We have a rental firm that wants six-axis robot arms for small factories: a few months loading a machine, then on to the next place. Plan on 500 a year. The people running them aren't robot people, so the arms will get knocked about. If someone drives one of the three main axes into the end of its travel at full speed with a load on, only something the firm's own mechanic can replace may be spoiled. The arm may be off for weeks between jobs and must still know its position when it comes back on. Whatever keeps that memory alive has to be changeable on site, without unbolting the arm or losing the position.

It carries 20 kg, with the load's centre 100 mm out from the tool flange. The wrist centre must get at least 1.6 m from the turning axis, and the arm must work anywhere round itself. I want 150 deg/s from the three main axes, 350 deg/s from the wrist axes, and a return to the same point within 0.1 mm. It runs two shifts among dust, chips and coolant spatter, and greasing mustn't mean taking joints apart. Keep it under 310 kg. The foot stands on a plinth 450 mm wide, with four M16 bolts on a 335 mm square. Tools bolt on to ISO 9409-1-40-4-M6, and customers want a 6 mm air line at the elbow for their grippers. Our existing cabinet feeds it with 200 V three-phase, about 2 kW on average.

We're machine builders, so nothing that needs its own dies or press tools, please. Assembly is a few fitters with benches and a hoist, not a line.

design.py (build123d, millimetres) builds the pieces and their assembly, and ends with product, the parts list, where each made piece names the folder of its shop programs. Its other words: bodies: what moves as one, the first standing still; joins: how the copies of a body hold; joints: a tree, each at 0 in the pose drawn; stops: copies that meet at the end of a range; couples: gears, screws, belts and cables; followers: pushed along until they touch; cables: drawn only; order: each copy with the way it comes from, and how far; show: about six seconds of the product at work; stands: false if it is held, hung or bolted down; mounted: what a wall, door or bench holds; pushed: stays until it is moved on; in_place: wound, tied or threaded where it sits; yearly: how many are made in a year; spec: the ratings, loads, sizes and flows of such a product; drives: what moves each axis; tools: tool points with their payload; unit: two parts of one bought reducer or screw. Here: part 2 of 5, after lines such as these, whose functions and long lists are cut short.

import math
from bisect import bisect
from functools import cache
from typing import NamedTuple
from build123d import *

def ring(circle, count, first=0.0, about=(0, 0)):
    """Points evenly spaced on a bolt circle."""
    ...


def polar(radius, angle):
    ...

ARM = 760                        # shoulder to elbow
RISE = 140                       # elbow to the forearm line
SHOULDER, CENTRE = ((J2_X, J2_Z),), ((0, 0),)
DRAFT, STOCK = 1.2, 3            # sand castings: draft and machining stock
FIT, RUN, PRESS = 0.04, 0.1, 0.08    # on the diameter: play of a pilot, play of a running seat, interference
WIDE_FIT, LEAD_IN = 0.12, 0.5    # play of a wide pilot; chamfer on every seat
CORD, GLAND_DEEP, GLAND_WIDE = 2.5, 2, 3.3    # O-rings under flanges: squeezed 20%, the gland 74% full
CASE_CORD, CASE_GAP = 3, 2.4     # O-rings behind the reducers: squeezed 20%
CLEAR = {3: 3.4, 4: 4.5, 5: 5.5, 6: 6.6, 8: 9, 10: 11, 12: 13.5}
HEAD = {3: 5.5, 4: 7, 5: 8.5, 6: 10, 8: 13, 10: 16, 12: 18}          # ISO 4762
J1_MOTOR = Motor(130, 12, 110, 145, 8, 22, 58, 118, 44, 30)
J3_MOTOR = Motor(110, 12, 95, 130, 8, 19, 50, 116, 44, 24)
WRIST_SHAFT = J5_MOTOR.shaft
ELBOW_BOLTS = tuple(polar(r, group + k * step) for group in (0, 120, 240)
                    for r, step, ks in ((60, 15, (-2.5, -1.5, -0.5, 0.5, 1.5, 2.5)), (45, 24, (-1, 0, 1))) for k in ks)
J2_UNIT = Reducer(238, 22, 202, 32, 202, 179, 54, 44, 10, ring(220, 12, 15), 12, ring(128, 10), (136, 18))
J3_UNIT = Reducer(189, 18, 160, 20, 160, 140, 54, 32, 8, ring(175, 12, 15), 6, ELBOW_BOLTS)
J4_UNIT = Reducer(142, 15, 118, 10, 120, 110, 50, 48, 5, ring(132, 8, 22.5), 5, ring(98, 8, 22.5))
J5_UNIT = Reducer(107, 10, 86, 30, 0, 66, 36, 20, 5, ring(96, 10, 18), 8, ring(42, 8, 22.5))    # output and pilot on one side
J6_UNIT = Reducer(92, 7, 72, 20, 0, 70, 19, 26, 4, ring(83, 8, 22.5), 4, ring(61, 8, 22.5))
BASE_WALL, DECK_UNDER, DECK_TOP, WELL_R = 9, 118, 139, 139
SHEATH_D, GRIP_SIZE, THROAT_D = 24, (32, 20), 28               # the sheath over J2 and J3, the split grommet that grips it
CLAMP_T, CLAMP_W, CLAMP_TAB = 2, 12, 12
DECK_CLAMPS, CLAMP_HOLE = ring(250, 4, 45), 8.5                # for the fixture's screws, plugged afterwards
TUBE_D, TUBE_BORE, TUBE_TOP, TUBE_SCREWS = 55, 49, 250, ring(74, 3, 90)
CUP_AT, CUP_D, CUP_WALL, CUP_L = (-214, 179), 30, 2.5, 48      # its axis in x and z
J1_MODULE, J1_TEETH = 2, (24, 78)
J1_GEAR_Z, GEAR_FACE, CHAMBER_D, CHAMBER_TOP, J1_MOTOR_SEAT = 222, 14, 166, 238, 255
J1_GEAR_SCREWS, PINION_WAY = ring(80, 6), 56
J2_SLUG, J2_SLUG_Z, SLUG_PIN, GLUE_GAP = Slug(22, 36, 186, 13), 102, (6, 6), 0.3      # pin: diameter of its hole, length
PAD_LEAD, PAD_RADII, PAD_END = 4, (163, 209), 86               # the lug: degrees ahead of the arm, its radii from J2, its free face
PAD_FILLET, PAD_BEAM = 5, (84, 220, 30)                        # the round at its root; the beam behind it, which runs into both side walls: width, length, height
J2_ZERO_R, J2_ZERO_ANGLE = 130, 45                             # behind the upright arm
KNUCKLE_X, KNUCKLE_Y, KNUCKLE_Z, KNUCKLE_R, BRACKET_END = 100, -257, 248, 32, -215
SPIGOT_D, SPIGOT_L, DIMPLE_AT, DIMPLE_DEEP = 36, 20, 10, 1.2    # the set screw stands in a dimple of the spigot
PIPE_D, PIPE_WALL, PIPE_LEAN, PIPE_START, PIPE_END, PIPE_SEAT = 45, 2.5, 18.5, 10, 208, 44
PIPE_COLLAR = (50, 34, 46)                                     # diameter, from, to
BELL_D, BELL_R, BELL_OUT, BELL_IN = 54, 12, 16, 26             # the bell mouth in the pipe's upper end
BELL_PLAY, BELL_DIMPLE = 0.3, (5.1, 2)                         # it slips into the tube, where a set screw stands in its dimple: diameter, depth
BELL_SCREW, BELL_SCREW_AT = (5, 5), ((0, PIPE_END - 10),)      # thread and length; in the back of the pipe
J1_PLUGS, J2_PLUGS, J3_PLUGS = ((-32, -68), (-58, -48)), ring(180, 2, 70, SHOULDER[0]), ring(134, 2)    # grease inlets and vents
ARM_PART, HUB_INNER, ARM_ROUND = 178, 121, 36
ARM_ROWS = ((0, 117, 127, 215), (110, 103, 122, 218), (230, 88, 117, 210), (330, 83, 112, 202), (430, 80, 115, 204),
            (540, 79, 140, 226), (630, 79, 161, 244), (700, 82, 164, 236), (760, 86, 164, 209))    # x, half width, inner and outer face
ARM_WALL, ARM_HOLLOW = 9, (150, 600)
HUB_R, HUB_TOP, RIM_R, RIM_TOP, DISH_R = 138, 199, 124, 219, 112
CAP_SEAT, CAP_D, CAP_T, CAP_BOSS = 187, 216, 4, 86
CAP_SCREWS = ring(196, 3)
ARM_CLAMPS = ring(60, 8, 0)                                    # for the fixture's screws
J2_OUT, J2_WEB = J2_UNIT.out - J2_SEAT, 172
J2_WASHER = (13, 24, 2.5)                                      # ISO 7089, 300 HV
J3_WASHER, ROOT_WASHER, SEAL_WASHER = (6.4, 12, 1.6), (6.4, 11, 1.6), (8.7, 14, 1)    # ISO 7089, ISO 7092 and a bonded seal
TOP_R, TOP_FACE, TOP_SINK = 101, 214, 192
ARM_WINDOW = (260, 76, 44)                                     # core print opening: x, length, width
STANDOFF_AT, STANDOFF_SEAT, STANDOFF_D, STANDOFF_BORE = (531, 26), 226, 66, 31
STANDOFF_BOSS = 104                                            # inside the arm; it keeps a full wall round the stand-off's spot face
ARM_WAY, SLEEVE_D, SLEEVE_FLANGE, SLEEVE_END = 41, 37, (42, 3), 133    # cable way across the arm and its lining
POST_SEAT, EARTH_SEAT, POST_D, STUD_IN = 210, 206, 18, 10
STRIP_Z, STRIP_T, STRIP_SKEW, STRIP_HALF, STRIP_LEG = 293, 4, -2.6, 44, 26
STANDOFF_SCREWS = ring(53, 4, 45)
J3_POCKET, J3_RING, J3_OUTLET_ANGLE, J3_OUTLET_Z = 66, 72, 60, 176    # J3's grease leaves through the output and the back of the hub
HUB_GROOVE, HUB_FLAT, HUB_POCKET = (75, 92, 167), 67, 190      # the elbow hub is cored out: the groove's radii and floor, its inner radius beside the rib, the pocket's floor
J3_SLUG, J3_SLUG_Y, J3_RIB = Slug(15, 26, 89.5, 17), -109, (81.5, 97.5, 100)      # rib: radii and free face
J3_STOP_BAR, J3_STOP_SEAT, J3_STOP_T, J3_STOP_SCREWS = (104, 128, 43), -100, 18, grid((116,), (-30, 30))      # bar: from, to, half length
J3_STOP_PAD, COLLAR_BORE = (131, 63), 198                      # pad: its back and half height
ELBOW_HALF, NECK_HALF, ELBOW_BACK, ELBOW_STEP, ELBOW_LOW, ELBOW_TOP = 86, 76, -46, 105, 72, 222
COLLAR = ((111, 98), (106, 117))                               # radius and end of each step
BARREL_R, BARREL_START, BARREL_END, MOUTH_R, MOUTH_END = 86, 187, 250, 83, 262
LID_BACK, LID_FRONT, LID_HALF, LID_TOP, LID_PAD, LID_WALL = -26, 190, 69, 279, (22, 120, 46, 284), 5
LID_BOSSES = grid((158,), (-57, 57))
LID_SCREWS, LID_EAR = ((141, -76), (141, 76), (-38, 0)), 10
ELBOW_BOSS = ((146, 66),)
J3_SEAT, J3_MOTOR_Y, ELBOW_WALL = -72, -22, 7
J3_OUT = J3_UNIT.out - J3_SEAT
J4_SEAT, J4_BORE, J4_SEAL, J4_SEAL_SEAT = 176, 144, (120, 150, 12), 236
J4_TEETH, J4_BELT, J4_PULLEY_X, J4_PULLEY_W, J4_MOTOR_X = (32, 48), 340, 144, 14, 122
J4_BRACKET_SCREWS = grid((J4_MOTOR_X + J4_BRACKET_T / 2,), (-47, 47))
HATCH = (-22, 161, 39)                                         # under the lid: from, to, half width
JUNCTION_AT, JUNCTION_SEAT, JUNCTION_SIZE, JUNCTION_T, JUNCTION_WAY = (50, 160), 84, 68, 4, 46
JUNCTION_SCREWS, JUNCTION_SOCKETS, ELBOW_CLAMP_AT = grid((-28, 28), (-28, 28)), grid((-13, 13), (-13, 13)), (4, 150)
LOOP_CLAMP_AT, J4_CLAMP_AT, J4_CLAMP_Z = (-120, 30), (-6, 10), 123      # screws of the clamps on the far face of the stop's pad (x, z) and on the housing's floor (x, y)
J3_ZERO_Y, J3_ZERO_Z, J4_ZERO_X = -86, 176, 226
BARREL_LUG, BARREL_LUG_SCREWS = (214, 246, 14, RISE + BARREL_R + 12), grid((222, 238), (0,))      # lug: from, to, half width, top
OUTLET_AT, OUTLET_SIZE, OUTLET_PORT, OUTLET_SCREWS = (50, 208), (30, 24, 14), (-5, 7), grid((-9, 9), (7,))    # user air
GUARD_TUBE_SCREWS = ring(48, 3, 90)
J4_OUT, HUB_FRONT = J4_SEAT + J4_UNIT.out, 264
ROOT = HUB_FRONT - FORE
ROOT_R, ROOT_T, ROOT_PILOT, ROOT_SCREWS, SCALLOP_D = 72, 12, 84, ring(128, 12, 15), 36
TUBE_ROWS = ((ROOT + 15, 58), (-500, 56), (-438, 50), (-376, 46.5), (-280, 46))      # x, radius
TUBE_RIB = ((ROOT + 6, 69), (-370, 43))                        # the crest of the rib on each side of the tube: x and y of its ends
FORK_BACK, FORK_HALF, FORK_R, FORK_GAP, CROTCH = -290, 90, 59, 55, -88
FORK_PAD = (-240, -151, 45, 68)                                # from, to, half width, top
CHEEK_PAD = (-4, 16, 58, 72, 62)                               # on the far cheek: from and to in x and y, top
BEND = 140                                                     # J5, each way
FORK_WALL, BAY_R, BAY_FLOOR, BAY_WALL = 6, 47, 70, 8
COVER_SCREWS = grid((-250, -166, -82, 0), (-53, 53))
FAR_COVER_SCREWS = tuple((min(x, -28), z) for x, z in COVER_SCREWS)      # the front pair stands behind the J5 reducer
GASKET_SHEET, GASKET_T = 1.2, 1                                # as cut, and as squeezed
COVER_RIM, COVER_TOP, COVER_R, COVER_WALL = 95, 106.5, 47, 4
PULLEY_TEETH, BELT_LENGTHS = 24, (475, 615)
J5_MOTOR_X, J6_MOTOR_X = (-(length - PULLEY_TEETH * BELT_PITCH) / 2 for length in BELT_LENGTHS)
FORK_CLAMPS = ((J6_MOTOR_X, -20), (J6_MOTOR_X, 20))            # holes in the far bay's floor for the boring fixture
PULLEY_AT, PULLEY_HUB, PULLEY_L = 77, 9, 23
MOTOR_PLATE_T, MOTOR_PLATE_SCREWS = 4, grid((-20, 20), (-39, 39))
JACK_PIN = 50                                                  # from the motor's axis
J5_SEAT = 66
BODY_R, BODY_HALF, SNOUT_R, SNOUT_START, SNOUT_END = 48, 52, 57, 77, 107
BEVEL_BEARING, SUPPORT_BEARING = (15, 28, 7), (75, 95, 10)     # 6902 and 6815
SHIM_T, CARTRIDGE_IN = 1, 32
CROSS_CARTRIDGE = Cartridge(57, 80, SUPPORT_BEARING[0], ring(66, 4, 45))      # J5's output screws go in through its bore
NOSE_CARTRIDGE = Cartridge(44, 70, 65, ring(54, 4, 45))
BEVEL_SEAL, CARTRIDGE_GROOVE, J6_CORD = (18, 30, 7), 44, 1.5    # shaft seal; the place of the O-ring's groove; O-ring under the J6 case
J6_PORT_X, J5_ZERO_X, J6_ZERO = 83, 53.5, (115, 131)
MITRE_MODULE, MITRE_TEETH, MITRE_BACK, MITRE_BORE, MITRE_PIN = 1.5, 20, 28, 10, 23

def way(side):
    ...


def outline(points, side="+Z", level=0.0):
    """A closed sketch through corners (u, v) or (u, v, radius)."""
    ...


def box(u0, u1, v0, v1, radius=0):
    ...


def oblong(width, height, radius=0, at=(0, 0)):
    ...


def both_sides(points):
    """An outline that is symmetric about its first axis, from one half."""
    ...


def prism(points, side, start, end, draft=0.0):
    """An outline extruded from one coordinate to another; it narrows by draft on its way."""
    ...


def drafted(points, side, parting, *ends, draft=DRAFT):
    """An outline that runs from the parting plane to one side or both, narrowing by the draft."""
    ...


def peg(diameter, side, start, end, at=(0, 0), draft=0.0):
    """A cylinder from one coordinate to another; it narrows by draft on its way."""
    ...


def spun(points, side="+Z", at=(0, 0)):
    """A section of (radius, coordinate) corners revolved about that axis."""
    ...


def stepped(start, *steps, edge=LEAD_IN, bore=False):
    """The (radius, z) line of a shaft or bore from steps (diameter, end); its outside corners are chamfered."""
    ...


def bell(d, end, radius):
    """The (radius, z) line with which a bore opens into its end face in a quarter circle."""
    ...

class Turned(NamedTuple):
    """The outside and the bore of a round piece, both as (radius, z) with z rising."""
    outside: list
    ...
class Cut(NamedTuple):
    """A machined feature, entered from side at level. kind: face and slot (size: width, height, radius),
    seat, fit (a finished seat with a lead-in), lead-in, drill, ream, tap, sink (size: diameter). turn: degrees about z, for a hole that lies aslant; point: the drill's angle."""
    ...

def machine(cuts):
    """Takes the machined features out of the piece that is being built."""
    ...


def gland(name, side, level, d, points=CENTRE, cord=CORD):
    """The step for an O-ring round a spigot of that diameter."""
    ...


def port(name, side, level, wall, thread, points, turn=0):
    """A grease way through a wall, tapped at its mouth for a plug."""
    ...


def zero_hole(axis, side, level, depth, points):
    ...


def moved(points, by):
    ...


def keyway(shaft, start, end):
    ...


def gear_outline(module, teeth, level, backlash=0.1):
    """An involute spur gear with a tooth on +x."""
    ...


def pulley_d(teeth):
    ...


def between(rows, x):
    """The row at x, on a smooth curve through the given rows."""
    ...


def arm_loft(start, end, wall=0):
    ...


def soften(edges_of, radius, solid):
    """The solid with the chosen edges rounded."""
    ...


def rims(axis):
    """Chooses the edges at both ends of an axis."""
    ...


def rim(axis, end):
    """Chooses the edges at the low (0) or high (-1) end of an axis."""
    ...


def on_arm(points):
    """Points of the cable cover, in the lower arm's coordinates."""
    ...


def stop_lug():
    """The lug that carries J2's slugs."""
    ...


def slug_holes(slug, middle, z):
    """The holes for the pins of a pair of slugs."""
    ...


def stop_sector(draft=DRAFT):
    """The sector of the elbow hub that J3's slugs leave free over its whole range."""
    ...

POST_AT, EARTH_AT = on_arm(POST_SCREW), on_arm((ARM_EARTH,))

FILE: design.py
@cache
def lower_arm_skin():
    mid, inner = ARM_PART, HUB_INNER
    with BuildPart() as skin:
        add(arm_loft(ARM_ROWS[0][0], ARM_ROWS[-1][0]))
        add(spun([(0, inner), (HUB_R - 1.4, inner), (HUB_R, mid - 0.3), (HUB_R - 0.5, HUB_TOP, 4), (RIM_R + 0.5, HUB_TOP + 2, 3), (RIM_R - 0.5, RIM_TOP + 1, 6), (0, RIM_TOP + 1)]))
        add(spun([(0, inner), (TOP_R - 1.4, inner), (TOP_R, mid - 0.3), (TOP_R - 0.8, TOP_FACE, 7), (0, TOP_FACE)], "+Z", (ARM, 0)))
        gusset = [(30, 133), (184, 93), (310, 72), (310, -72), (184, -93), (30, -133)]
        add(prism(gusset, "+Z", mid + 0.3, mid + 14, 3) + prism(gusset, "+Z", mid + 0.3, mid - 8, 3))
        add(peg(STANDOFF_D + 14, "+Z", mid + 12, STANDOFF_SEAT + STOCK, STANDOFF_AT, 2))
        add([peg(d, "+Z", mid + 4, seat + STOCK, at[0], 2) for d, seat, at in ((POST_D + 8, POST_SEAT, POST_AT), (POST_D, EARTH_SEAT, EARTH_AT))])
        add(stop_lug())
        fillet(skin.edges(Select.NEW), PAD_FILLET)
        # dish for the shoulder cap, drop-shaped flat round the elbow screws, recess over the J2 reducer
        add(spun([(0, mid + 1), (82, mid + 1, 3), (83, CAP_SEAT + STOCK), (DISH_R - 1, CAP_SEAT + STOCK), (DISH_R + 0.5, RIM_TOP + 12), (0, RIM_TOP + 12)]), mode=Mode.SUBTRACT)
        drop = [(646, 24, 12), (724, 76, 30), (800, 84, 10), (800, -84, 10), (724, -76, 30), (646, -24, 12)]
        add(prism([(x - 3, y * 1.05, r + 3) for x, y, r in drop], "+Z", 256, TOP_FACE + 0.5, 6), mode=Mode.SUBTRACT)
        add(spun([(0, inner - 9), (124, inner - 9), (123, 137, 3), (105, 137, 2), (104, J2_OUT - 4, 3), (47, J2_OUT - 4, 3), (44, J2_OUT + 9, 4), (0, J2_OUT + 9)]), mode=Mode.SUBTRACT)
        # elbow hub: grease pocket, groove, and the rib for J3's stop
        add(spun([(0, inner - 1), (J3_POCKET / 2, inner - 1), (J3_POCKET / 2 - 2, HUB_POCKET, 6), (0, HUB_POCKET)], "+Z", (ARM, 0)), mode=Mode.SUBTRACT)
        groove = lambda near, far, floor: spun([(near, inner - 1), (far, inner - 1), (far - 1.2, floor, 4), (near + 1.2, floor, 4)], "+Z", (ARM, 0))
        near, far, end = J3_RIB
        add(groove(*HUB_GROOVE) - stop_sector(), mode=Mode.SUBTRACT)
        add(spun([(near - 2, inner + 1), (far, inner + 1), (far - 0.5, end), (near - 1.5, end)], "+Z", (ARM, 0)) & stop_sector())
        add(groove(HUB_FLAT, near - 2.5, HUB_GROOVE[2] + 2) & stop_sector(-DRAFT), mode=Mode.SUBTRACT)
    return skin.part


def lower_arm_prints():
    """The window and the cable way across the arm, which also carry the core."""
    return [prism(oblong(*ARM_WINDOW[1:], 16, (ARM_WINDOW[0], 0)), "+Z", 150, 90, 2),
            peg(ARM_WAY + 1, "+Z", ARM_PART - 5, 110, STANDOFF_AT, 2), peg(ARM_WAY, "+Z", ARM_PART + 5, 260, STANDOFF_AT, 1.2)]


@cache
def lower_arm_room():
    """The hollow."""
    with BuildPart() as room:
        add(arm_loft(*ARM_HOLLOW, ARM_WALL))
        add(peg(STANDOFF_BOSS, "+Z", STANDOFF_SEAT + 16, STANDOFF_SEAT - 12, STANDOFF_AT, 8), mode=Mode.SUBTRACT)
        add(prism(oblong(*PAD_BEAM[:2], 12, polar(J2_SLUG.radius - 8, -PAD_LEAD)), "+Z", HUB_INNER - 6, HUB_INNER + PAD_BEAM[2], 10), mode=Mode.SUBTRACT)
        add(peg(POST_D, "+Z", EARTH_SEAT, EARTH_SEAT - 18, EARTH_AT[0], 5), mode=Mode.SUBTRACT)
        add(lower_arm_prints())
    return room.part


AT_ELBOW = ((ARM, 0),)
LOWER_ARM_CUTS = [
    Cut("Clamping holes", "drill", "+Z", ARM_PART + 1, ARM_PART - J2_OUT - 6, CLAMP_HOLE, ARM_CLAMPS),
    Cut("Inner clamping holes", "drill", "-Z", 130, 30, 5, on_arm(STANDOFF_SCREWS)),      # in line with the stand-off's screws
    Cut("J2 output pilot", "fit", "-Z", J2_OUT - 4, 4, J2_UNIT.carrier),
    Cut("Room for the J3 case", "seat", "-Z", J3_RIB[2], J3_OUT - 4 - J3_RIB[2], 2 * J3_RIB[0], AT_ELBOW),
    Cut("J3 output pilot", "fit", "-Z", J3_OUT - 4, 4, J3_UNIT.carrier, AT_ELBOW),
    Cut("J3 output gland", "seat", "-Z", J3_OUT, GLAND_DEEP, J3_RING + 2 * CORD, AT_ELBOW),
    *(J3_OUTLET := port("J3 grease", "+X", TOP_R + polar(ARM, J3_OUTLET_ANGLE)[0], TOP_R - J3_POCKET / 2 + 4, 8, ((-polar(ARM, J3_OUTLET_ANGLE)[1], J3_OUTLET_Z),), J3_OUTLET_ANGLE)),
    Cut("J2 plug way", "drill", "+Z", ARM_PART + 1, ARM_PART - J2_OUT - 6, 14),
    zero_hole("J2", "-Z", HUB_INNER, 10, (polar(J2_ZERO_R, J2_ZERO_ANGLE),)),
    zero_hole("J3", "+Y", TOP_R, 8, ((ARM, J3_ZERO_Z),)),
    *slug_holes(J2_SLUG, -PAD_LEAD, J2_SLUG_Z),
    Cut("Cap seat", "seat", "+Z", CAP_SEAT + STOCK + 0.5, STOCK + 0.5, CAP_D + 1),
    Cut("Shoulder screw seats", "seat", "+Z", ARM_PART + 1, ARM_PART + 1 - J2_WEB, J2_WASHER[1] + 1, J2_UNIT.out_points),
    Cut("J2 output screws", "drill", "+Z", J2_WEB, 22, CLEAR[12], J2_UNIT.out_points),
    Cut("Cap screws", "tap", "+Z", CAP_SEAT, 10, 4, CAP_SCREWS),
    Cut("Elbow screw seats", "seat", "+Z", TOP_FACE + 1, TOP_FACE + 1 - TOP_SINK, J3_WASHER[1] + 0.5, moved(ELBOW_BOLTS, AT_ELBOW[0])),
    Cut("J3 output screws", "drill", "+Z", TOP_SINK, TOP_SINK - J3_OUT + 1, CLEAR[6], moved(ELBOW_BOLTS, AT_ELBOW[0])),
    Cut("Stand-off seat", "seat", "+Z", STANDOFF_SEAT + 10, 10, STANDOFF_D + 14, (STANDOFF_AT,)),
    Cut("Stand-off screws", "tap", "+Z", STANDOFF_SEAT, 22, 6, on_arm(STANDOFF_SCREWS)),
    Cut("Post seat", "seat", "+Z", POST_SEAT + STOCK, STOCK, POST_D + 10, POST_AT),
    Cut("Post stud", "tap", "+Z", POST_SEAT, STUD_IN + 5, 6, POST_AT),
    Cut("Earth seat", "seat", "+Z", EARTH_SEAT + STOCK, STOCK, POST_D + 4, EARTH_AT),
    Cut("Earth screw", "tap", "+Z", EARTH_SEAT, 9, 5, EARTH_AT),
]


def make_lower_arm():
    with BuildPart() as arm:
        add(lower_arm_skin())
        add(lower_arm_room(), mode=Mode.SUBTRACT)
        machine(LOWER_ARM_CUTS)
    return arm.part


# ================================================================ elbow housing
ON_J4 = ((0, RISE),)


@cache
def elbow_housing_skin():
    top, back = ELBOW_TOP + STOCK + 1, ELBOW_BACK
    (r1, y1), (r2, y2) = COLLAR
    with BuildPart() as skin:
        for sign, end in ((-1, 0), (1, -1)):
            rear = [(back, ELBOW_LOW, 10), (ELBOW_STEP + 4, ELBOW_LOW, 10), (ELBOW_STEP + 4, top + 4, 8), (LID_BACK - 2, top + 4, 8), (back, 190, 30)]
            add(soften(rim(Axis.Y, end), 7, prism(rear, "+Y", 0, sign * ELBOW_HALF, DRAFT)))
            neck = [(90, ELBOW_LOW + 0.5, 8), (LID_FRONT + 2, ELBOW_LOW + 0.5, 8), (LID_FRONT + 2, top + 4, 8), (90, top + 4, 8)]
            add(soften(rim(Axis.Y, end), 6, prism(neck, "+Y", 0, sign * NECK_HALF, DRAFT)))
            add(prism(oblong(26, 30, 8, (LID_SCREWS[0][0], top - 13)), "+Y", 0, sign * (NECK_HALF + LID_EAR), DRAFT))
            add(soften(rim(Axis.Y, end), 6, prism(box(LID_SCREWS[0][0] - 17, LID_SCREWS[0][0] + 17, ELBOW_LOW + 16, top + 3, 12), "+Y", 0, sign * (NECK_HALF + 5), DRAFT)))
            add(prism(box(LID_SCREWS[2][0] - LID_EAR, -20, 186, top, 4), "+Y", 0, sign * 13, DRAFT))
        # lobe round J3, with its web to the barrel, and the collar toward the lower arm
        web = [(-88, 62), (-84, 92, 20), (-43, 142), (ELBOW_STEP, 142), (ELBOW_STEP, 62)]
        add(prism(web, "+Y", 0, -ELBOW_HALF + 2, DRAFT))
        add(soften(rim(Axis.Y, 0), 5, prism([(40, -30, 20), (88, -72, 20), (152, -4, 110), (244, 50, 20), (244, 130, 20), (40, 130, 20)], "+Y", 0, -NECK_HALF + 4, 9)))
        add(spun([(0, 0), (r1 + 2, 0), (r1, -y1, 3), (r2, -y1), (r2 - 0.5, -y2, 3), (0, -y2)], "+Y"))
        add(prism(box(-J3_STOP_PAD[0], -70, -J3_STOP_PAD[1], J3_STOP_PAD[1], 8), "+Y", 0, -y2, DRAFT))
        add(spun([(0, J4_SEAT - 15), (BARREL_R - 16, J4_SEAT - 15), (BARREL_R - 6, J4_SEAT - 5, 10), (BARREL_R, BARREL_START, 8), (BARREL_R - 1, BARREL_END - 2, 2), (MOUTH_R - 3, BARREL_END - 1), (MOUTH_R, BARREL_END + 2, 1),
                  (MOUTH_R, MOUTH_END + 10), (0, MOUTH_END + 10)], "+X", ON_J4[0]) & drafted(box(0, MOUTH_END + STOCK + 1, 0, 300), "+Y", 0, -100, 100))
        add(drafted(box(*BARREL_LUG[:2], RISE + 70, BARREL_LUG[3], 4), "+Y", 0, -BARREL_LUG[2], BARREL_LUG[2]))
        add(peg(26, "+Y", -40, -NECK_HALF - 6, ELBOW_BOSS[0], 2))
    return skin.part


@cache
def elbow_housing_room():
    """The room for the J4 drive."""
    half, floor = NECK_HALF - ELBOW_WALL - 1, 94
    with BuildPart() as room:
        rear = box(ELBOW_BACK + 14, ELBOW_STEP - 6, floor + 24, ELBOW_TOP - 13, 10)
        front = [(60, floor + 25, 8), (92, 80, 12), (J4_SEAT - 16, 80, 8), (J4_SEAT - 16, ELBOW_TOP - 16, 8), (60, ELBOW_TOP - 16, 8)]
        add(soften(rims(Axis.Y), 4, prism(rear, "+Y", -ELBOW_HALF + ELBOW_WALL + 1, ELBOW_HALF - ELBOW_WALL - 3)))
        add(soften(rims(Axis.Y), 4, prism(front, "+Y", -half + 6, half)))
        add(prism(box(HATCH[0], HATCH[1], -HATCH[2], HATCH[2], 10), "+Z", 170, ELBOW_TOP + 12))
        add(peg(22, "+Z", floor + 20, J4_CLAMP_Z, J4_CLAMP_AT, 5), mode=Mode.SUBTRACT)
        add(spun([(0, J4_SEAT - 30), (J4_UNIT.pilot / 2 - STOCK, J4_SEAT - 30), (J4_UNIT.pilot / 2 - STOCK, J4_SEAT + STOCK), (J4_BORE / 2 - STOCK, J4_SEAT + STOCK),
                  (J4_BORE / 2 - STOCK, MOUTH_END + 10), (0, MOUTH_END + 10)], "+X", ON_J4[0]))
    return room.part


@cache
def elbow_housing_bore():
    """The cored way along J3: reducer on the near side, motor on the far side, and a pocket in the web."""
    floor = J3_SEAT + J3_UNIT.rear
    bore = spun([(0, -COLLAR[1][1] - 1), (COLLAR_BORE / 2 - STOCK, -COLLAR[1][1] - 1), (COLLAR_BORE / 2 - STOCK, J3_SEAT - STOCK), (J3_UNIT.pilot / 2 - STOCK, J3_SEAT - STOCK),
                 (J3_UNIT.pilot / 2 - STOCK, floor - 1, 3), (J3_MOTOR.pilot / 2 - STOCK, floor, 3), (J3_MOTOR.pilot / 2 - STOCK, J3_MOTOR_Y + STOCK),
                 (101, J3_MOTOR_Y + STOCK, 5), (104, ELBOW_HALF + 2), (0, ELBOW_HALF + 2)], "+Y")
    pocket = prism([(88, -14, 8), (132, 24, 30), (168, 48, 6), (164, 68, 6), (64, 68, 6)], "+Y", 0, J3_MOTOR_Y - 16, 2)
    return bore + soften(rim(Axis.Y, 0), 3, pocket)


ELBOW_CLAMPS = tuple(p for p in J3_UNIT.case_points if -30 > p[1] > -70 or p[1] < -80)       # drilled through, for the fixture's screws
ELBOW_HOUSING_CUTS = [
    Cut("Clamping holes", "drill", "+Y", J3_MOTOR_Y + STOCK, J3_MOTOR_Y + 2 * STOCK + 1 - J3_SEAT, 6.75, ELBOW_CLAMPS),
    Cut("J3 case seat", "seat", "-Y", -COLLAR[1][1], J3_SEAT + COLLAR[1][1], COLLAR_BORE),
    Cut("J3 case pilot", "fit", "-Y", J3_SEAT, J3_UNIT.rear + CASE_GAP, J3_UNIT.pilot),
    Cut("J3 motor pilot", "fit", "-Y", J3_SEAT + J3_UNIT.rear + CASE_GAP, J3_MOTOR_Y + 1 - J3_SEAT - J3_UNIT.rear - CASE_GAP, J3_MOTOR.pilot),
    Cut("J3 case screws", "tap", "-Y", J3_SEAT, 20, 8, J3_UNIT.case_points),
    Cut("Stop notch", "slot", "-Y", -COLLAR[1][1], J3_STOP_SEAT + COLLAR[1][1], (68, 2 * J3_STOP_BAR[2], 11), ((-110, 0),)),
    Cut("Stop screws", "tap", "-Y", J3_STOP_SEAT, 30, 12, tuple((-u, v) for u, v in J3_STOP_SCREWS)),
    Cut("Accessory boss", "seat", "-Y", -NECK_HALF - 7, 3, 28, ELBOW_BOSS),
    Cut("Accessory thread", "tap", "-Y", -NECK_HALF - 4, 12, 10, ELBOW_BOSS),
    Cut("J3 motor seat", "seat", "+Y", J3_MOTOR_Y + STOCK + 0.5, STOCK + 0.5, 154),
    gland("J3 motor gland", "+Y", J3_MOTOR_Y, J3_MOTOR.pilot),
    Cut("J3 motor lead-in", "lead-in", "+Y", J3_MOTOR_Y - GLAND_DEEP, 6, J3_MOTOR.pilot),
    Cut("J3 motor screws", "tap", "+Y", J3_MOTOR_Y, 17, 8, ring(J3_MOTOR.circle, 4, 45)),
    Cut("J3 grease ways", "drill", "+Y", J3_MOTOR_Y, 30, 5, J3_PLUGS),
    Cut("J3 grease plugs", "tap", "+Y", J3_MOTOR_Y, 10, 6, J3_PLUGS),
    Cut("Mouth", "face", "+X", MOUTH_END + 5, 5, (170, 170), ON_J4),
    Cut("J4 seal seat", "fit", "+X", MOUTH_END, MOUTH_END - J4_SEAL_SEAT, J4_SEAL[1], ON_J4),
    Cut("J4 reducer bore", "seat", "+X", J4_SEAL_SEAT, J4_SEAL_SEAT - J4_SEAT, J4_BORE, ON_J4),
    Cut("J4 case pilot", "fit", "+X", J4_SEAT, 24, J4_UNIT.pilot, ON_J4),
    Cut("J4 case screws", "tap", "+X", J4_SEAT, 11.5, 5, moved(J4_UNIT.case_points, ON_J4[0])),
    Cut("Lid face", "slot", "+Z", ELBOW_TOP + 9, 9, (272, 200, 11), ((LID_FRONT + 4 - 136, 0),)),
    Cut("Lid screws", "tap", "+Z", ELBOW_TOP, 14, 6, LID_SCREWS),
    Cut("J4 bracket screws", "tap", "+Z", ELBOW_TOP, 12, 5, J4_BRACKET_SCREWS),
    zero_hole("J3", "-X", -J3_STOP_PAD[0], 10, ((J3_ZERO_Y, 0),)),
    Cut("Loop clamp screw", "tap", "+Y", 0, 10, 4, (LOOP_CLAMP_AT,)),
    Cut("J4 clamp screw", "tap", "+Z", J4_CLAMP_Z, 10, 4, (J4_CLAMP_AT,)),
    Cut("Lug screws", "tap", "+Z", BARREL_LUG[3], 10, 5, BARREL_LUG_SCREWS),
    (J4_VENT := Cut("J4 vent", "tap", "-Y", -BARREL_R, BARREL_R - J4_BORE / 2 + 3, 8, ((J4_ZERO_X, RISE),))),
    zero_hole("J4", "+Y", BARREL_R, 7, ((J4_ZERO_X, RISE),)),
    Cut("Junction seat", "slot", "+Y", ELBOW_HALF, ELBOW_HALF - JUNCTION_SEAT, (126, 106, 7), moved((JUNCTION_AT,), (-21, 15))),
    Cut("Junction way", "slot", "+Y", JUNCTION_SEAT, 9, (JUNCTION_WAY, JUNCTION_WAY, 7), (JUNCTION_AT,)),
    Cut("Clamp screw", "tap", "+Y", JUNCTION_SEAT, 10, 4, (ELBOW_CLAMP_AT,)),
    Cut("Junction screws", "tap", "+Y", JUNCTION_SEAT, 10, 4, moved(JUNCTION_SCREWS, JUNCTION_AT)),
    Cut("Air outlet screws", "tap", "+Y", JUNCTION_SEAT, 10, 4, tuple((OUTLET_AT[0] + u, OUTLET_AT[1] - v) for u, v in OUTLET_SCREWS)),
]


def make_elbow_housing():
    with BuildPart() as housing:
        add(elbow_housing_skin())
        add(elbow_housing_room(), mode=Mode.SUBTRACT)
        add(elbow_housing_bore(), mode=Mode.SUBTRACT)
        machine(ELBOW_HOUSING_CUTS)
    return housing.part


def lid_shape(inset):
    """The lid's hood: its side view cut to its end view."""
    low, top, half = ELBOW_TOP - 2 - inset, LID_TOP - inset, LID_HALF - inset
    side = [(LID_BACK + inset, low), (LID_FRONT - inset, low), (LID_FRONT - inset - 1.2, top - 19 + inset / 2, 3), (LID_FRONT - 19 - inset / 2, top, 3), (LID_BACK + inset + 2, top, 30 - inset)]
    end = [(-half, low - 1), (half, low - 1), (half - 1.6, top + 0.5, 20 - inset), (-half + 1.6, top + 0.5, 20 - inset)]
    return prism(side, "+Y", -LID_HALF - 1, LID_HALF + 1) & prism(end, "+X", LID_BACK - 1, LID_FRONT + 1)


@cache
def elbow_lid_skin():
    with BuildPart() as skin:
        add(lid_shape(0))
        add(soften(rim(Axis.Z, -1), 4, prism(box(LID_PAD[0], LID_PAD[1] + 2, -LID_PAD[2], LID_PAD[2], 8), "+Z", LID_TOP - 3, LID_PAD[3], 8)))
        add([soften(rim(Axis.Z, -1), 2, peg(15, "+Z", LID_TOP - 12, LID_TOP + 3, at, 4)) for at in LID_BOSSES])
        for x, y in LID_SCREWS:
            ear = oblong(2 * LID_EAR, 2 * LID_EAR + 8, 9, (x, y * 0.95)) if y else oblong(2 * LID_EAR + 8, 2 * LID_EAR, 9, (x + 4, 0))
            add(prism(ear, "+Z", ELBOW_TOP - 2, ELBOW_TOP + 8, 2))
    return skin.part

ELBOW_LID_CUTS = [
    Cut("Joint face", "face", "-Z", ELBOW_TOP - 2, 2, (250, 180), ((72, 0),)),
    Cut("Screw holes", "drill", "+Z", ELBOW_TOP + 8, 11, CLEAR[6], LID_SCREWS),
    Cut("Countersinks", "sink", "+Z", ELBOW_TOP + 8, 0, 13.5, LID_SCREWS),
]


def make_elbow_lid():
    with BuildPart() as lid:
        add(elbow_lid_skin())
        add(lid_shape(LID_WALL), mode=Mode.SUBTRACT)
        machine(ELBOW_LID_CUTS)
    return lid.part


# ================================================================ forearm
def fork_side(inset, corner=8):
    """The fork seen from the side: square at the back, round about J5."""
    r = FORK_R - inset
    return [(FORK_BACK + inset, -r, corner), (r, -r, r), (r, r, r), (FORK_BACK + inset, r, corner)]


def tube(wall, start, end):
    places = [start + (end - start) * k / 8 for k in range(9)]
    line = [Vector(x, 0, between(TUBE_ROWS, x)[0] - wall) for x in places]
    edges = [Edge.make_spline(line), *Wire.make_polygon([line[-1], (end, 0, 0), (start, 0, 0), line[0]], close=False).edges()]
    return Solid.revolve(Face(Wire(edges)), 360, Axis.X)


@cache
def forearm_skin():
    wide = FORK_HALF + STOCK
    with BuildPart() as skin:
        add(prism([(FORK_BACK - 0.6, 0)] + [(x + 0.8 * (x < 0), z, r) for x, z, r in fork_side(0, 6)], "+Y", -wide - 1, wide + 1))
        add(prism([(-wide - 0.6, 0), (-wide + 0.8, -FORK_R - 1), (wide - 0.8, -FORK_R - 1), (wide + 0.6, 0), (wide - 0.8, FORK_R + 1), (-wide + 0.8, FORK_R + 1)],
                  "+X", FORK_BACK - 5, FORK_R + 5), mode=Mode.INTERSECT)
        add(soften(rim(Axis.Z, -1), 3, prism(box(FORK_PAD[0], FORK_PAD[1], -FORK_PAD[2], FORK_PAD[2], 8), "+Z", FORK_R - 2, FORK_PAD[3], 20)))
        add(prism(box(*CHEEK_PAD[:4], 3), "+Z", FORK_R - 4, CHEEK_PAD[4], 5))
        add(tube(0, TUBE_ROWS[0][0] - 3, FORK_BACK + 4))
        add(peg(2 * ROOT_R, "+X", ROOT - 10, ROOT + 20) & drafted(box(ROOT - STOCK - 1, ROOT + ROOT_T + 3.4, -100, 100), "+Z", 0, -100, 100))
        for end in (-5, 5):
            add(prism(both_sides(list(TUBE_RIB))[::-1], "+Z", 0, end, 12))
        # the gap between the cheeks, scooped above and below so that the nose bends its whole range
        for sign in (1, -1):
            gap = Solid.make_loft([outline(box(CROTCH - spread, 90, -FORK_GAP - spread, FORK_GAP + spread, 8), "+Z", z).outer_wire() for z, spread in ((0, 0), (sign * 70, 1.5))], ruled=True)
            scoop = Solid.make_cone(SNOUT_R + 11, SNOUT_R - 6, 130, Plane(Vector(polar(50, BEND)[0], 0, sign * polar(50, BEND)[1]), z_dir=(polar(1, BEND)[0], 0, sign * polar(1, BEND)[1])))
            add(gap, mode=Mode.SUBTRACT)
            add(scoop & prism(box(FORK_PAD[1] + 3.5, CROTCH + 20, -FORK_GAP + 1.5, FORK_GAP - 1.5), "+Z", 0, sign * 90, -DRAFT), mode=Mode.SUBTRACT)
    return skin.part


@cache
def forearm_room():
    """The bore of the tube, the motor chamber and the two belt bays."""
    inner, high = BAY_FLOOR - BAY_WALL, FORK_R - FORK_WALL
    with BuildPart() as room:
        add(tube(FORK_WALL, ROOT + 20, FORK_BACK + 12))
        add(peg(ROOT_PILOT - 2 * STOCK, "+X", ROOT - 8, ROOT + 22))
        add(soften(rims(Axis.Y), 3, prism([(FORK_BACK + 7, -high, 6), (-160, -high, 6), (-108, 0, 10), (-160, high, 6), (FORK_BACK + 7, high, 6)], "+Y", -inner, inner)))
        for sign, motor_x in ((1, J5_MOTOR_X), (-1, J6_MOTOR_X)):
            add(prism(oblong(68, 64, 3, (motor_x, 0)), "+Y", sign * (inner - 5), sign * (BAY_FLOOR + 5)))
            bay = [(FORK_BACK + 6, -BAY_R, 6), (BAY_R, -BAY_R, BAY_R), (BAY_R, BAY_R, BAY_R), (FORK_BACK + 6, BAY_R, 6)]
            add(prism(bay, "+Y", sign * (BAY_FLOOR + 2), sign * (FORK_HALF + 8)))
        add(peg(SUPPORT_BEARING[1] - 2 * STOCK, "+Y", -BAY_FLOOR - 5, -FORK_GAP + 3))
        add(peg(J5_UNIT.pilot - 2 * STOCK, "+Y", FORK_GAP - 3, BAY_FLOOR + 5))
    return room.part


def bay_cuts(side, motor_x, cover_screws):
    sign = sum(way(side))
    middle = (FORK_BACK + 6) / 2
    return [
        Cut("Cover face", "face", side, sign * (FORK_HALF + 5), 5, (360, 124), ((-116, 0),)),
        Cut("Bay floor", "slot", side, sign * (BAY_FLOOR + 2.5), 2.5, (-2 * middle - 1, 2 * BAY_R - 1, 7), ((middle, 0),)),
        Cut("Cover screws", "tap", side, sign * FORK_HALF, 10, 4, cover_screws),
        Cut("Motor plate screws", "tap", side, sign * BAY_FLOOR, 10, 4, moved(MOTOR_PLATE_SCREWS, (motor_x, 0))),
        Cut("Jack pin", "drill", side, sign * BAY_FLOOR, 10, 6, ((motor_x + JACK_PIN, 0),)),
    ]


FOREARM_CUTS = [
    *bay_cuts("+Y", J5_MOTOR_X, FAR_COVER_SCREWS),
    Cut("J5 case seat", "seat", "+Y", FORK_HALF, FORK_HALF - J5_SEAT, J5_UNIT.flange + 1),
    Cut("J5 case pilot", "fit", "+Y", J5_SEAT, J5_SEAT - FORK_GAP + 1, J5_UNIT.pilot),
    Cut("J5 case screws", "tap", "+Y", J5_SEAT, 13, J5_UNIT.case_bolt, J5_UNIT.case_points),
    Cut("Clamping holes", "drill", "+Y", BAY_FLOOR, BAY_WALL + 2, CLAMP_HOLE, FORK_CLAMPS),
    *bay_cuts("-Y", J6_MOTOR_X, COVER_SCREWS),
    Cut("Bearing way", "seat", "-Y", -FORK_HALF, FORK_HALF - BAY_FLOOR, SUPPORT_BEARING[1] + 2),
    Cut("Support bearing seat", "fit", "-Y", -BAY_FLOOR, BAY_FLOOR - FORK_GAP + 1, SUPPORT_BEARING[1]),      # H7 right through: the outer ring floats, the reducer locates the wrist
    zero_hole("J5", "-Y", -FORK_HALF, FORK_HALF - FORK_GAP + 2, ((J5_ZERO_X, 0),)),
    zero_hole("J4", "+Y", ROOT_R, 6, ((ROOT + ROOT_T / 2, 0),)),
    Cut("Root face", "face", "-X", ROOT - 5, 5, (150, 150)),
    Cut("Root pilot", "fit", "-X", ROOT, 5, ROOT_PILOT),
    Cut("Root screws", "drill", "-X", ROOT, ROOT_T + 2, CLEAR[6], ROOT_SCREWS),
]
SCALLOP_R, SCALLOP_W = 58.4 + SCALLOP_D / 2, 4        # back spot faces under the root screws


def make_forearm():
    with BuildPart() as forearm:
        add(forearm_skin())
        add(forearm_room(), mode=Mode.SUBTRACT)
        machine(FOREARM_CUTS)
        add([peg(SCALLOP_D, "+X", ROOT + ROOT_T, ROOT + ROOT_T + SCALLOP_W, at) for at in ring(2 * SCALLOP_R, len(ROOT_SCREWS), 15)], mode=Mode.SUBTRACT)
    return forearm.part


@cache
def side_cover_skin():
    """Built on the cover's own axis: z outward from the wrist centre."""
    under, inset = FORK_HALF + GASKET_T - 1.5, FORK_R - COVER_R
    with BuildPart() as skin:
        add(soften(rim(Axis.Z, -1), 1.5, prism(fork_side(0), "+Z", under, COVER_RIM + 0.6, 3)))
        add(soften(rim(Axis.Z, -1), 6, prism(fork_side(inset - 0.5, 22), "+Z", COVER_RIM - 1, COVER_TOP, 5)))
    return skin.part


def side_cover_room():
    """The room for the belt."""
    return soften(rim(Axis.Z, -1), 3, prism(fork_side(FORK_R - COVER_R + COVER_WALL - 1, 18), "+Z", FORK_HALF + GASKET_T - 1.5, COVER_TOP - COVER_WALL, 5))


def side_cover_cuts(points):
    return [Cut("Joint face", "face", "-Z", FORK_HALF + GASKET_T - 2, 2, (360, 124), ((-116, 0),)),
            Cut("Screw seats", "seat", "+Z", COVER_RIM + 1, 1.5, 8, points),
            Cut("Screw holes", "drill", "+Z", COVER_RIM - 0.5, 5, CLEAR[4], points)]


def side_cover(points):
    """Both covers are one casting, drilled for its side."""
    with BuildPart() as cover:
        add(side_cover_skin())
        add(side_cover_room(), mode=Mode.SUBTRACT)
        machine(side_cover_cuts(points))
    return cover.part


def make_side_cover():
    return side_cover(COVER_SCREWS)


def make_far_side_cover():
    return side_cover(FAR_COVER_SCREWS)


# ================================================================ wrist body
@cache
def wrist_body_skin():
    wide = BODY_HALF + STOCK
    with BuildPart() as skin:
        add(peg(2 * BODY_R, "+Y", -wide - 5, wide + 5))
        add(spun([(0, 0), (BODY_R - 3, 0), (BODY_R - 1, SNOUT_START - 1, 5), (SNOUT_R, SNOUT_START, 4), (SNOUT_R, SNOUT_END + 10), (0, SNOUT_END + 10)], "+X"))
        add(drafted(box(-70, SNOUT_END + STOCK + 0.6, -wide - 0.6, wide + 0.6), "+Z", 0, -70, 70), mode=Mode.INTERSECT)
    return skin.part


@cache
def wrist_body_room():
    """The gear chamber as cast."""
    with BuildPart() as room:
        add(spun([(0, -60), (25, -60), (25, 20, 3), (0, 20)], "+Y"))
        add(spun([(0, 0), (18, 0), (18, BODY_HALF + STOCK), (33, BODY_HALF + STOCK, 3), (33, SNOUT_END + 8), (0, SNOUT_END + 8)], "+X"))
    return room.part


J5_OUT, J5_WEB = J5_SEAT - J5_UNIT.out, 23
# Inlet and outlet of the mitre gears' chamber, and of the J6 reducer's
WRIST_PORTS = [port("Mitre grease", side, -BODY_R, BODY_R - CROSS_CARTRIDGE.pilot / 2 + 2, 6, CENTRE) for side in ("-X", "-Z")] + [
    port("J6 grease", side, level, abs(level) - J6_UNIT.pilot / 2 + 2, 6, ((J6_PORT_X, 0),)) for side, level in (("+Y", BODY_HALF), ("-Z", -SNOUT_R))]
WRIST_BODY_CUTS = [
    Cut("Far side", "face", "+Y", BODY_HALF + 6, 6, (170, 120), ((30, 0),)),
    Cut("Room for the J5 case", "seat", "+Y", BODY_HALF, BODY_HALF - J5_OUT - 4, J5_UNIT.pilot + 2),
    Cut("J5 output pilot", "fit", "+Y", J5_OUT + 4, 4, J5_UNIT.carrier),
    Cut("J5 output screws", "drill", "+Y", J5_OUT, 14, CLEAR[J5_UNIT.out_bolt], J5_UNIT.out_points),
    Cut("Near side", "face", "-Y", -BODY_HALF - 6, 6, (170, 120), ((30, 0),)),
    Cut("Cross cartridge bore", "fit", "-Y", -BODY_HALF, BODY_HALF + J5_WEB, CROSS_CARTRIDGE.pilot),
    Cut("Cross cartridge screws", "tap", "-Y", -BODY_HALF, 12, 4, CROSS_CARTRIDGE.screws),
    Cut("Nose face", "face", "+X", SNOUT_END + 5, 5, (120, 120)),
    gland("J6 case gland", "+X", SNOUT_END, J6_UNIT.pilot, cord=J6_CORD),
    Cut("J6 case pilot", "fit", "+X", SNOUT_END - 0.8 * J6_CORD, SNOUT_END - 0.8 * J6_CORD - BODY_HALF, J6_UNIT.pilot),
    Cut("Nose cartridge bore", "fit", "+X", BODY_HALF, BODY_HALF - 8, NOSE_CARTRIDGE.pilot),
    Cut("Nose cartridge screws", "tap", "+X", BODY_HALF, 12, 4, NOSE_CARTRIDGE.screws),
    Cut("J6 case screws", "tap", "+X", SNOUT_END, 12, 4, J6_UNIT.case_points),
    zero_hole("J5", "-Y", -BODY_R + 1, 6, ((J5_ZERO_X, 0),)),
    *(cut for pair in WRIST_PORTS for cut in pair),
]


def make_wrist_body():
    with BuildPart() as body:
        add(wrist_body_skin())
        add(wrist_body_room(), mode=Mode.SUBTRACT)
        machine(WRIST_BODY_CUTS)
    return body.part


# ================================================================ turned pieces
def turn(profile, cuts=()):
    """Revolves the section in the piece that is being built, and machines it."""
    revolve(profile.section(), Axis.Z)
    if cuts:
        machine(cuts)


def counterbored(name, level, depth, thread, points, through):
    return [Cut(name + " heads", "seat", "+Z", level, depth, HEAD[thread] + 1 - 0.5 * (thread == 4), points),
            Cut(name, "drill", "+Z", level - depth, through - depth + 1, CLEAR[thread], points)]


def countersunk(thickness, thread, points):
    return [Cut("Screws", "drill", "+Z", thickness, thickness + 1, CLEAR[thread], points), Cut("Countersinks", "sink", "+Z", thickness, 0, round(2.24 * thread + 0.04, 1), points)]


TUBE_FLANGE_T = 5
CENTRE_TUBE = Turned([*stepped(DECK_UNDER - TUBE_FLANGE_T, (86, DECK_UNDER), (TUBE_D - FIT, TUBE_TOP))[:-2], ((TUBE_D - FIT) / 2, TUBE_TOP - 4), (TUBE_D / 2 - 1.2, TUBE_TOP)],
                     stepped(DECK_UNDER - TUBE_FLANGE_T, (TUBE_BORE, TUBE_TOP), bore=True))       # a taper of 16 degrees opens the seal's lip
LINER_FOOT, LINER_BORE = DECK_UNDER - TUBE_FLANGE_T - 5, 42
TUBE_LINER = Turned(stepped(LINER_FOOT, (TUBE_BORE - 2, TUBE_TOP - 25), (TUBE_BORE + PRESS, TUBE_TOP), (TUBE_D - 2, TUBE_TOP + 2), edge=0.3),
                    stepped(LINER_FOOT, (LINER_BORE, TUBE_TOP + 2), edge=2, bore=True))
CENTRE_TUBE_CUTS = [Cut("Flange screws", "drill", "-Z", DECK_UNDER - TUBE_FLANGE_T, TUBE_FLANGE_T + 1, CLEAR[5], TUBE_SCREWS)]


def make_centre_tube():
    with BuildPart() as tube_:
        turn(CENTRE_TUBE, CENTRE_TUBE_CUTS)
    return tube_.part


def make_tube_liner():
    with BuildPart() as liner:
        turn(TUBE_LINER)
    return liner.part


class Gear(NamedTuple):
    """A spur gear: teeth from start to end along z, on a blank."""
    module: float
    teeth: int
    start: float
    end: float
    bore: float
    hub: float = 0
    hub_start: float = 0
    cuts: tuple = ()

    def blank(self, stock=0):
        steps = [(self.hub, self.start)] * bool(self.hub) + [(self.module * (self.teeth + 2), self.end)]
        first = self.hub_start if self.hub else self.start
        return Turned(stepped(first, *steps, edge=0), stepped(first, (self.bore - 2 * stock, self.end), bore=True))


def set_screw_hole(hub, shaft, thread, z):
    return Cut("Set screw", "tap", "+X", hub / 2, (hub - shaft) / 2 + 1, thread, ((0, z),))


# The pinion is drawn from its motor's flange face
J1_PINION = Gear(J1_MODULE, J1_TEETH[0], J1_MOTOR.reach - GEAR_FACE - 1, J1_MOTOR.reach, J1_MOTOR.shaft, 42, 30, (set_screw_hole(42, J1_MOTOR.shaft, 5, 36.5),))
J1_WHEEL = Gear(J1_MODULE, J1_TEETH[1], 0, GEAR_FACE, 66, cuts=countersunk(GEAR_FACE, 5, J1_GEAR_SCREWS))


def spur_gear(gear):
    with BuildPart() as wheel:
        extrude(gear_outline(gear.module, gear.teeth, gear.start), gear.end - gear.start, dir=(0, 0, 1))
        if gear.hub:
            add(peg(gear.hub, "+Z", gear.hub_start, gear.start))
            add(keyway(gear.bore, gear.hub_start, gear.end), mode=Mode.SUBTRACT)
        bore = gear.blank().bore
        add([spun([(0, bore[0][1]), *bore, (0, bore[-1][1])]), *(tool for cut in gear.cuts for tool in cut.tools())], mode=Mode.SUBTRACT)
    return wheel.part


def make_j1_pinion():
    return spur_gear(J1_PINION)


def make_j1_centre_gear():
    return spur_gear(J1_WHEEL)


BALL_FLAT, NECK_D, NECK_END = 25, 50, BRACKET_END - KNUCKLE_Y
KNUCKLE_BALL = [(math.sqrt(KNUCKLE_R ** 2 - z * z), z) for z in (-BALL_FLAT, 0)] + [(NECK_D / 2, math.sqrt(KNUCKLE_R ** 2 - NECK_D ** 2 / 4))]
KNUCKLE_NECK = stepped(KNUCKLE_BALL[2][1], (NECK_D, NECK_END), (SPIGOT_D - FIT, NECK_END + SPIGOT_L))[2:]
KNUCKLE_WAY, KNUCKLE_DRILL, KNUCKLE_DEEP = 28, 25, -10
KNUCKLE_BORE = stepped(KNUCKLE_DEEP + 2, (KNUCKLE_WAY, NECK_END + SPIGOT_L), bore=True)[1:]
KNUCKLE_DIMPLE = Cut("Dimple", "seat", "+X", SPIGOT_D / 2, DIMPLE_DEEP, 6.1, ((0, NECK_END + DIMPLE_AT),), 90 + PIPE_LEAN)
KNUCKLE_CUTS = [Cut("Pipe seat", "fit", "+X", KNUCKLE_R + 1, KNUCKLE_R + 1 - PIPE_START, PIPE_SEAT), Cut("Cable way", "seat", "+X", PIPE_START, PIPE_START + 8, PIPE_D - 2 * PIPE_WALL)]


def make_knuckle():
    with BuildPart() as knuckle:
        with BuildSketch(Plane.XZ):
            with BuildLine():
                ThreePointArc(*KNUCKLE_BALL)
                Polyline(KNUCKLE_BALL[2], *KNUCKLE_NECK, (0, NECK_END + SPIGOT_L), (0, -BALL_FLAT), KNUCKLE_BALL[0])
            make_face()
        revolve(axis=Axis.Z)
        machine([Cut("Bore", "drill", "+Z", NECK_END + SPIGOT_L, NECK_END + SPIGOT_L - KNUCKLE_DEEP, KNUCKLE_DRILL), *KNUCKLE_CUTS, KNUCKLE_DIMPLE])
        add(spun([(0, KNUCKLE_BORE[0][1]), *KNUCKLE_BORE, (0, NECK_END + SPIGOT_L)]), mode=Mode.SUBTRACT)
    return knuckle.part


PIPE_BORE, BELL_FOOT, BELL_TOP = PIPE_D - 2 * PIPE_WALL, PIPE_END - BELL_IN, PIPE_END + BELL_OUT
GUIDE_PIPE = Turned(stepped(PIPE_START, (PIPE_SEAT + PRESS, PIPE_COLLAR[1]), PIPE_COLLAR[::2], (PIPE_D, PIPE_END)), stepped(PIPE_START, (PIPE_BORE, PIPE_END), edge=1, bore=True))
GUIDE_PIPE_CUTS = [Cut("Set screw", "tap", "+Y", PIPE_D / 2, 2 * PIPE_WALL, BELL_SCREW[0], BELL_SCREW_AT)]
BELL_SPIGOT = PIPE_BORE - BELL_PLAY
BELL_MOUTH_CUTS = [Cut("Dimple", "seat", "+Y", BELL_SPIGOT / 2, BELL_DIMPLE[1], BELL_DIMPLE[0], BELL_SCREW_AT)]
BELL_MOUTH = Turned(stepped(BELL_FOOT, (BELL_SPIGOT, PIPE_END), (BELL_D, BELL_TOP)),
                    [*stepped(BELL_FOOT, (GRIP_SIZE[0], BELL_FOOT + GRIP_SIZE[1]), (THROAT_D, BELL_TOP), bore=True)[:-2], *bell(THROAT_D, BELL_TOP, BELL_R)])


def make_guide_pipe():
    with BuildPart() as pipe:
        turn(GUIDE_PIPE, GUIDE_PIPE_CUTS)
    return pipe.part


def make_bell_mouth():
    with BuildPart() as mouth:
        turn(BELL_MOUTH, BELL_MOUTH_CUTS)
    return mouth.part


J1_BUFFER = Turned(stepped(0, (CUP_D, CUP_L)), stepped(0, (CLEAR[6], CUP_WALL), (CUP_D - 2 * CUP_WALL, CUP_L), edge=0, bore=True))
PAD_BUFFER, ELBOW_BUFFER = (Turned(stepped(-SLUG_PIN[1], (SLUG_PIN[0] - GLUE_GAP, 0), (slug.d, slug.length))) for slug in (J2_SLUG, J3_SLUG))


def make_j1_buffer():
    with BuildPart() as cup:
        turn(J1_BUFFER)
    return cup.part


def make_pad_buffer():
    with BuildPart() as slug:
        turn(PAD_BUFFER)
    return slug.part


def make_elbow_buffer():
    with BuildPart() as slug:
        turn(ELBOW_BUFFER)
    return slug.part


SHOULDER_CAP = Turned([*stepped(0, (CAP_D, CAP_T)), (CAP_BOSS / 2 + 3, CAP_T), (CAP_BOSS / 2 - 2, CAP_T + 6)])
SHOULDER_CAP_CUTS = countersunk(CAP_T, 4, CAP_SCREWS)


def make_shoulder_cap():
    with BuildPart() as cap:
        turn(SHOULDER_CAP, SHOULDER_CAP_CUTS)
    return cap.part


STANDOFF_L, POST_L = STRIP_Z - STANDOFF_SEAT, STRIP_Z - POST_SEAT - CLAMP_T
STAND_OFF = Turned(stepped(0, (STANDOFF_D, STANDOFF_L)), stepped(0, (SLEEVE_FLANGE[0] + 2 * RUN, SLEEVE_FLANGE[1] + RUN), (STANDOFF_BORE, STANDOFF_L), bore=True))
STAND_OFF_CUTS = [Cut("Screws", "drill", "+Z", STANDOFF_L, STANDOFF_L + 1, CLEAR[6], STANDOFF_SCREWS),
                  Cut("Cable slot", "slot", "+Z", STANDOFF_L, 46, (44, 26, 9), ((-25, 0),))]
SLEEVE_TOP = STANDOFF_SEAT + SLEEVE_FLANGE[1]
CABLE_SLEEVE = Turned(stepped(SLEEVE_END, (SLEEVE_D, STANDOFF_SEAT), (SLEEVE_FLANGE[0], SLEEVE_TOP)),
                      [*bell(THROAT_D, SLEEVE_END, 3.5)[::-1], *stepped(SLEEVE_END, (THROAT_D, SLEEVE_TOP - GRIP_SIZE[1]), (GRIP_SIZE[0], SLEEVE_TOP), bore=True)[2:]])
POST = Turned(stepped(0, (POST_D, POST_L)))
POST_CUTS = [Cut("Stud", "tap", "-Z", 0, STUD_IN + 2, 6), Cut("Screw", "tap", "+Z", POST_L, 12, 4), Cut("Tommy bar", "drill", "+Y", POST_D / 2, POST_D + 1, 4, ((0, POST_L - 22),))]


def make_stand_off():
    with BuildPart() as stand_off:
        turn(STAND_OFF, STAND_OFF_CUTS)
    return stand_off.part


def make_post():
    with BuildPart() as post:
        turn(POST, POST_CUTS)
    return post.part


def make_cable_sleeve():
    with BuildPart() as sleeve:
        turn(CABLE_SLEEVE)
    return sleeve.part


# On the J4 axis, z is the elbow housing's x
HUB_NECK_END, HUB_FLOOR, HUB_SINK, GUARD_TUBE_D, GUARD_TUBE_END = 250, 238, 238, 32, 241
J4_HUB = Turned(stepped(J4_OUT - 3, (J4_SEAL[0], HUB_NECK_END), (2 * ROOT_R, HUB_FRONT), (ROOT_PILOT - WIDE_FIT, HUB_FRONT + 4), edge=1),
                stepped(J4_OUT - 3, (J4_UNIT.carrier, J4_OUT), (GUARD_TUBE_D, HUB_FLOOR), (74, HUB_FRONT + 4), bore=True))
J4_HUB_CUTS = [*counterbored("Reducer screws", HUB_FRONT, HUB_FRONT - HUB_SINK, 5, J4_UNIT.out_points, HUB_FRONT - J4_OUT),
               Cut("Forearm screws", "tap", "+Z", HUB_FRONT, HUB_FRONT - HUB_NECK_END + 2, 6, ROOT_SCREWS), Cut("Guard tube screws", "tap", "+Z", HUB_FLOOR, 6.5, 4, GUARD_TUBE_SCREWS)]
GUARD_TUBE = Turned(stepped(J4_PULLEY_X - 6, (GUARD_TUBE_D - 1, J4_OUT), (GUARD_TUBE_D - 2 * RUN, HUB_FLOOR), (58, GUARD_TUBE_END)),
                    stepped(J4_PULLEY_X - 6, (25, GUARD_TUBE_END), edge=1, bore=True))
GUARD_TUBE_CUTS = [Cut("Screws", "drill", "+Z", GUARD_TUBE_END, 4, CLEAR[4], GUARD_TUBE_SCREWS)]


def make_j4_hub():
    with BuildPart() as hub:
        turn(J4_HUB, J4_HUB_CUTS)
    return hub.part


def make_guard_tube():
    with BuildPart() as guard:
        turn(GUARD_TUBE, GUARD_TUBE_CUTS)
    return guard.part


# In the wrist, z is the distance from the wrist centre
CARTRIDGE_SEAT, BEARING_IN, BEARING_OUT = BODY_HALF + SHIM_T, CARTRIDGE_IN + BEVEL_SEAL[2] + 3, BAY_FLOOR - BEVEL_BEARING[2]
RETAINER_T, CIRCLIP = 2, (14.3, 20.5, 1)                # DIN 471, 15 mm
# The bearing spacer lies on the cartridge's shoulder, and is ground to suit: the retainer then closes the outer rings by the preload, against the inner spacer
BEARING_SHOULDER, BEARING_PRELOAD = BEARING_IN - 1.5, 0.03
INNER_SPACER = Turned(stepped(BEARING_IN + BEVEL_BEARING[2], (19, BEARING_OUT), edge=0), stepped(BEARING_IN + BEVEL_BEARING[2], (BEVEL_BEARING[0] + RUN, BEARING_OUT), edge=0.3, bore=True))
SHAFT_END, SHAFT_KEY = PULLEY_AT + PULLEY_L, (88, 18)    # key: middle, length
JOURNAL = BEVEL_BEARING[0] + 0.012                      # m5, ground
BEVEL_SHAFT_CUTS = [Cut("Keyseat", "slot", "+X", WRIST_SHAFT / 2 + 1, 4, (5, SHAFT_KEY[1], 2.5), ((0, SHAFT_KEY[0]),)),
                    Cut("End screw", "tap", "+Z", SHAFT_END, 11, 4), Cut("Cross pin", "drill", "+X", MITRE_BORE / 2, MITRE_BORE + 2, 3, ((0, MITRE_PIN),))]


def cartridge_profile(size):
    return Turned(stepped(CARTRIDGE_IN, (size.pilot - FIT, CARTRIDGE_SEAT), (size.d, BAY_FLOOR - SUPPORT_BEARING[2]), (size.end, BAY_FLOOR)),
                  stepped(CARTRIDGE_IN, (BEVEL_SEAL[1], CARTRIDGE_IN + BEVEL_SEAL[2]), (24, BEARING_SHOULDER), (BEVEL_BEARING[1], BAY_FLOOR), bore=True))


def cartridge_cuts(size):
    return [Cut("Screws", "drill", "+Z", BAY_FLOOR, BAY_FLOOR - CARTRIDGE_SEAT + 1, CLEAR[4], size.screws)]


def bevel_cartridge(size):
    with BuildPart() as cartridge:
        turn(cartridge_profile(size), cartridge_cuts(size))
        add(spun(box(size.ring / 2, size.pilot, CARTRIDGE_GROOVE, CARTRIDGE_GROOVE + GLAND_WIDE)), mode=Mode.SUBTRACT)
    return cartridge.part


def make_cartridge():
    return bevel_cartridge(NOSE_CARTRIDGE)


def make_cross_cartridge():
    return bevel_cartridge(CROSS_CARTRIDGE)


def bearing_spacer_profile(stock=0):
    """Its chamfer clears the corner of the cartridge's bore."""
    start, end, d = BEARING_SHOULDER - stock, BEARING_IN + BEARING_PRELOAD + stock, BEVEL_BEARING[1] - RUN
    return Turned([*stepped(start, (d, end), edge=LEAD_IN + stock)[:2], (d / 2, end)], stepped(start, (24, end), edge=0, bore=True))


def make_bearing_spacer():
    with BuildPart() as spacer:
        turn(bearing_spacer_profile())
    return spacer.part


def make_inner_spacer():
    with BuildPart() as spacer:
        turn(INNER_SPACER)
    return spacer.part


def bevel_shaft_profile(stock=0):
    """The seal runs on the collar behind the gear, whose taper opens its lip."""
    collar = BEVEL_SEAL[0] / 2
    return Turned([*stepped(12, (MITRE_BORE - FIT / 2, MITRE_BACK), (2 * (collar + stock), BEARING_IN), edge=0.25)[:-2], (collar + stock, BEARING_IN - 1.5 - 3 * stock), (collar - 0.5, BEARING_IN),
                   *stepped(BEARING_IN, (JOURNAL + 2 * stock, PULLEY_AT), (WRIST_SHAFT - FIT / 2, SHAFT_END), edge=0)[:-1], (WRIST_SHAFT / 2 - FIT / 4, SHAFT_END - 0.25), (WRIST_SHAFT / 2 - 0.25, SHAFT_END)])


def make_bevel_shaft():
    with BuildPart() as shaft:
        turn(bevel_shaft_profile(), BEVEL_SHAFT_CUTS)
        add(spun(box(CIRCLIP[0] / 2, 9, BAY_FLOOR, BAY_FLOOR + CIRCLIP[2] + 0.1)), mode=Mode.SUBTRACT)
    return shaft.part


# The wrist's motor pulleys have two flanges; J4's pulleys have one each, on opposite sides of the belt
RIM_T, RIM_SEAT, RIM_OVER = 1.5, 30, 3
PULLEY_RIM = round(pulley_d(PULLEY_TEETH) + 2 * RIM_OVER)


class Pulley(NamedTuple):
    """An HTD 5M pulley: teeth from start to end along z, between what its blank has before and after them (diameter, end)."""
    teeth: int
    before: tuple
    end: float
    after: tuple
    bore: float
    cuts: list

    @property
    def start(self):
        return self.before[-1][1]

    def blank(self, stock=0):
        steps = (*self.before, (pulley_d(self.teeth) + 2 * stock, self.end), *self.after)
        return Turned(stepped(0, *steps, edge=0), stepped(0, (self.bore, steps[-1][1]), edge=0.3, bore=True))


def hub_pulley(teeth, end, *after):
    return Pulley(teeth, ((28, PULLEY_HUB), (round(pulley_d(teeth) + 2 * RIM_OVER), PULLEY_HUB + RIM_T)), end, after, WRIST_SHAFT, [set_screw_hole(28, WRIST_SHAFT, 4, PULLEY_HUB / 2)])


PULLEY, J4_MOTOR_PULLEY = hub_pulley(PULLEY_TEETH, PULLEY_L - RIM_T, (RIM_SEAT + PRESS, PULLEY_L)), hub_pulley(J4_TEETH[0], PULLEY_L)
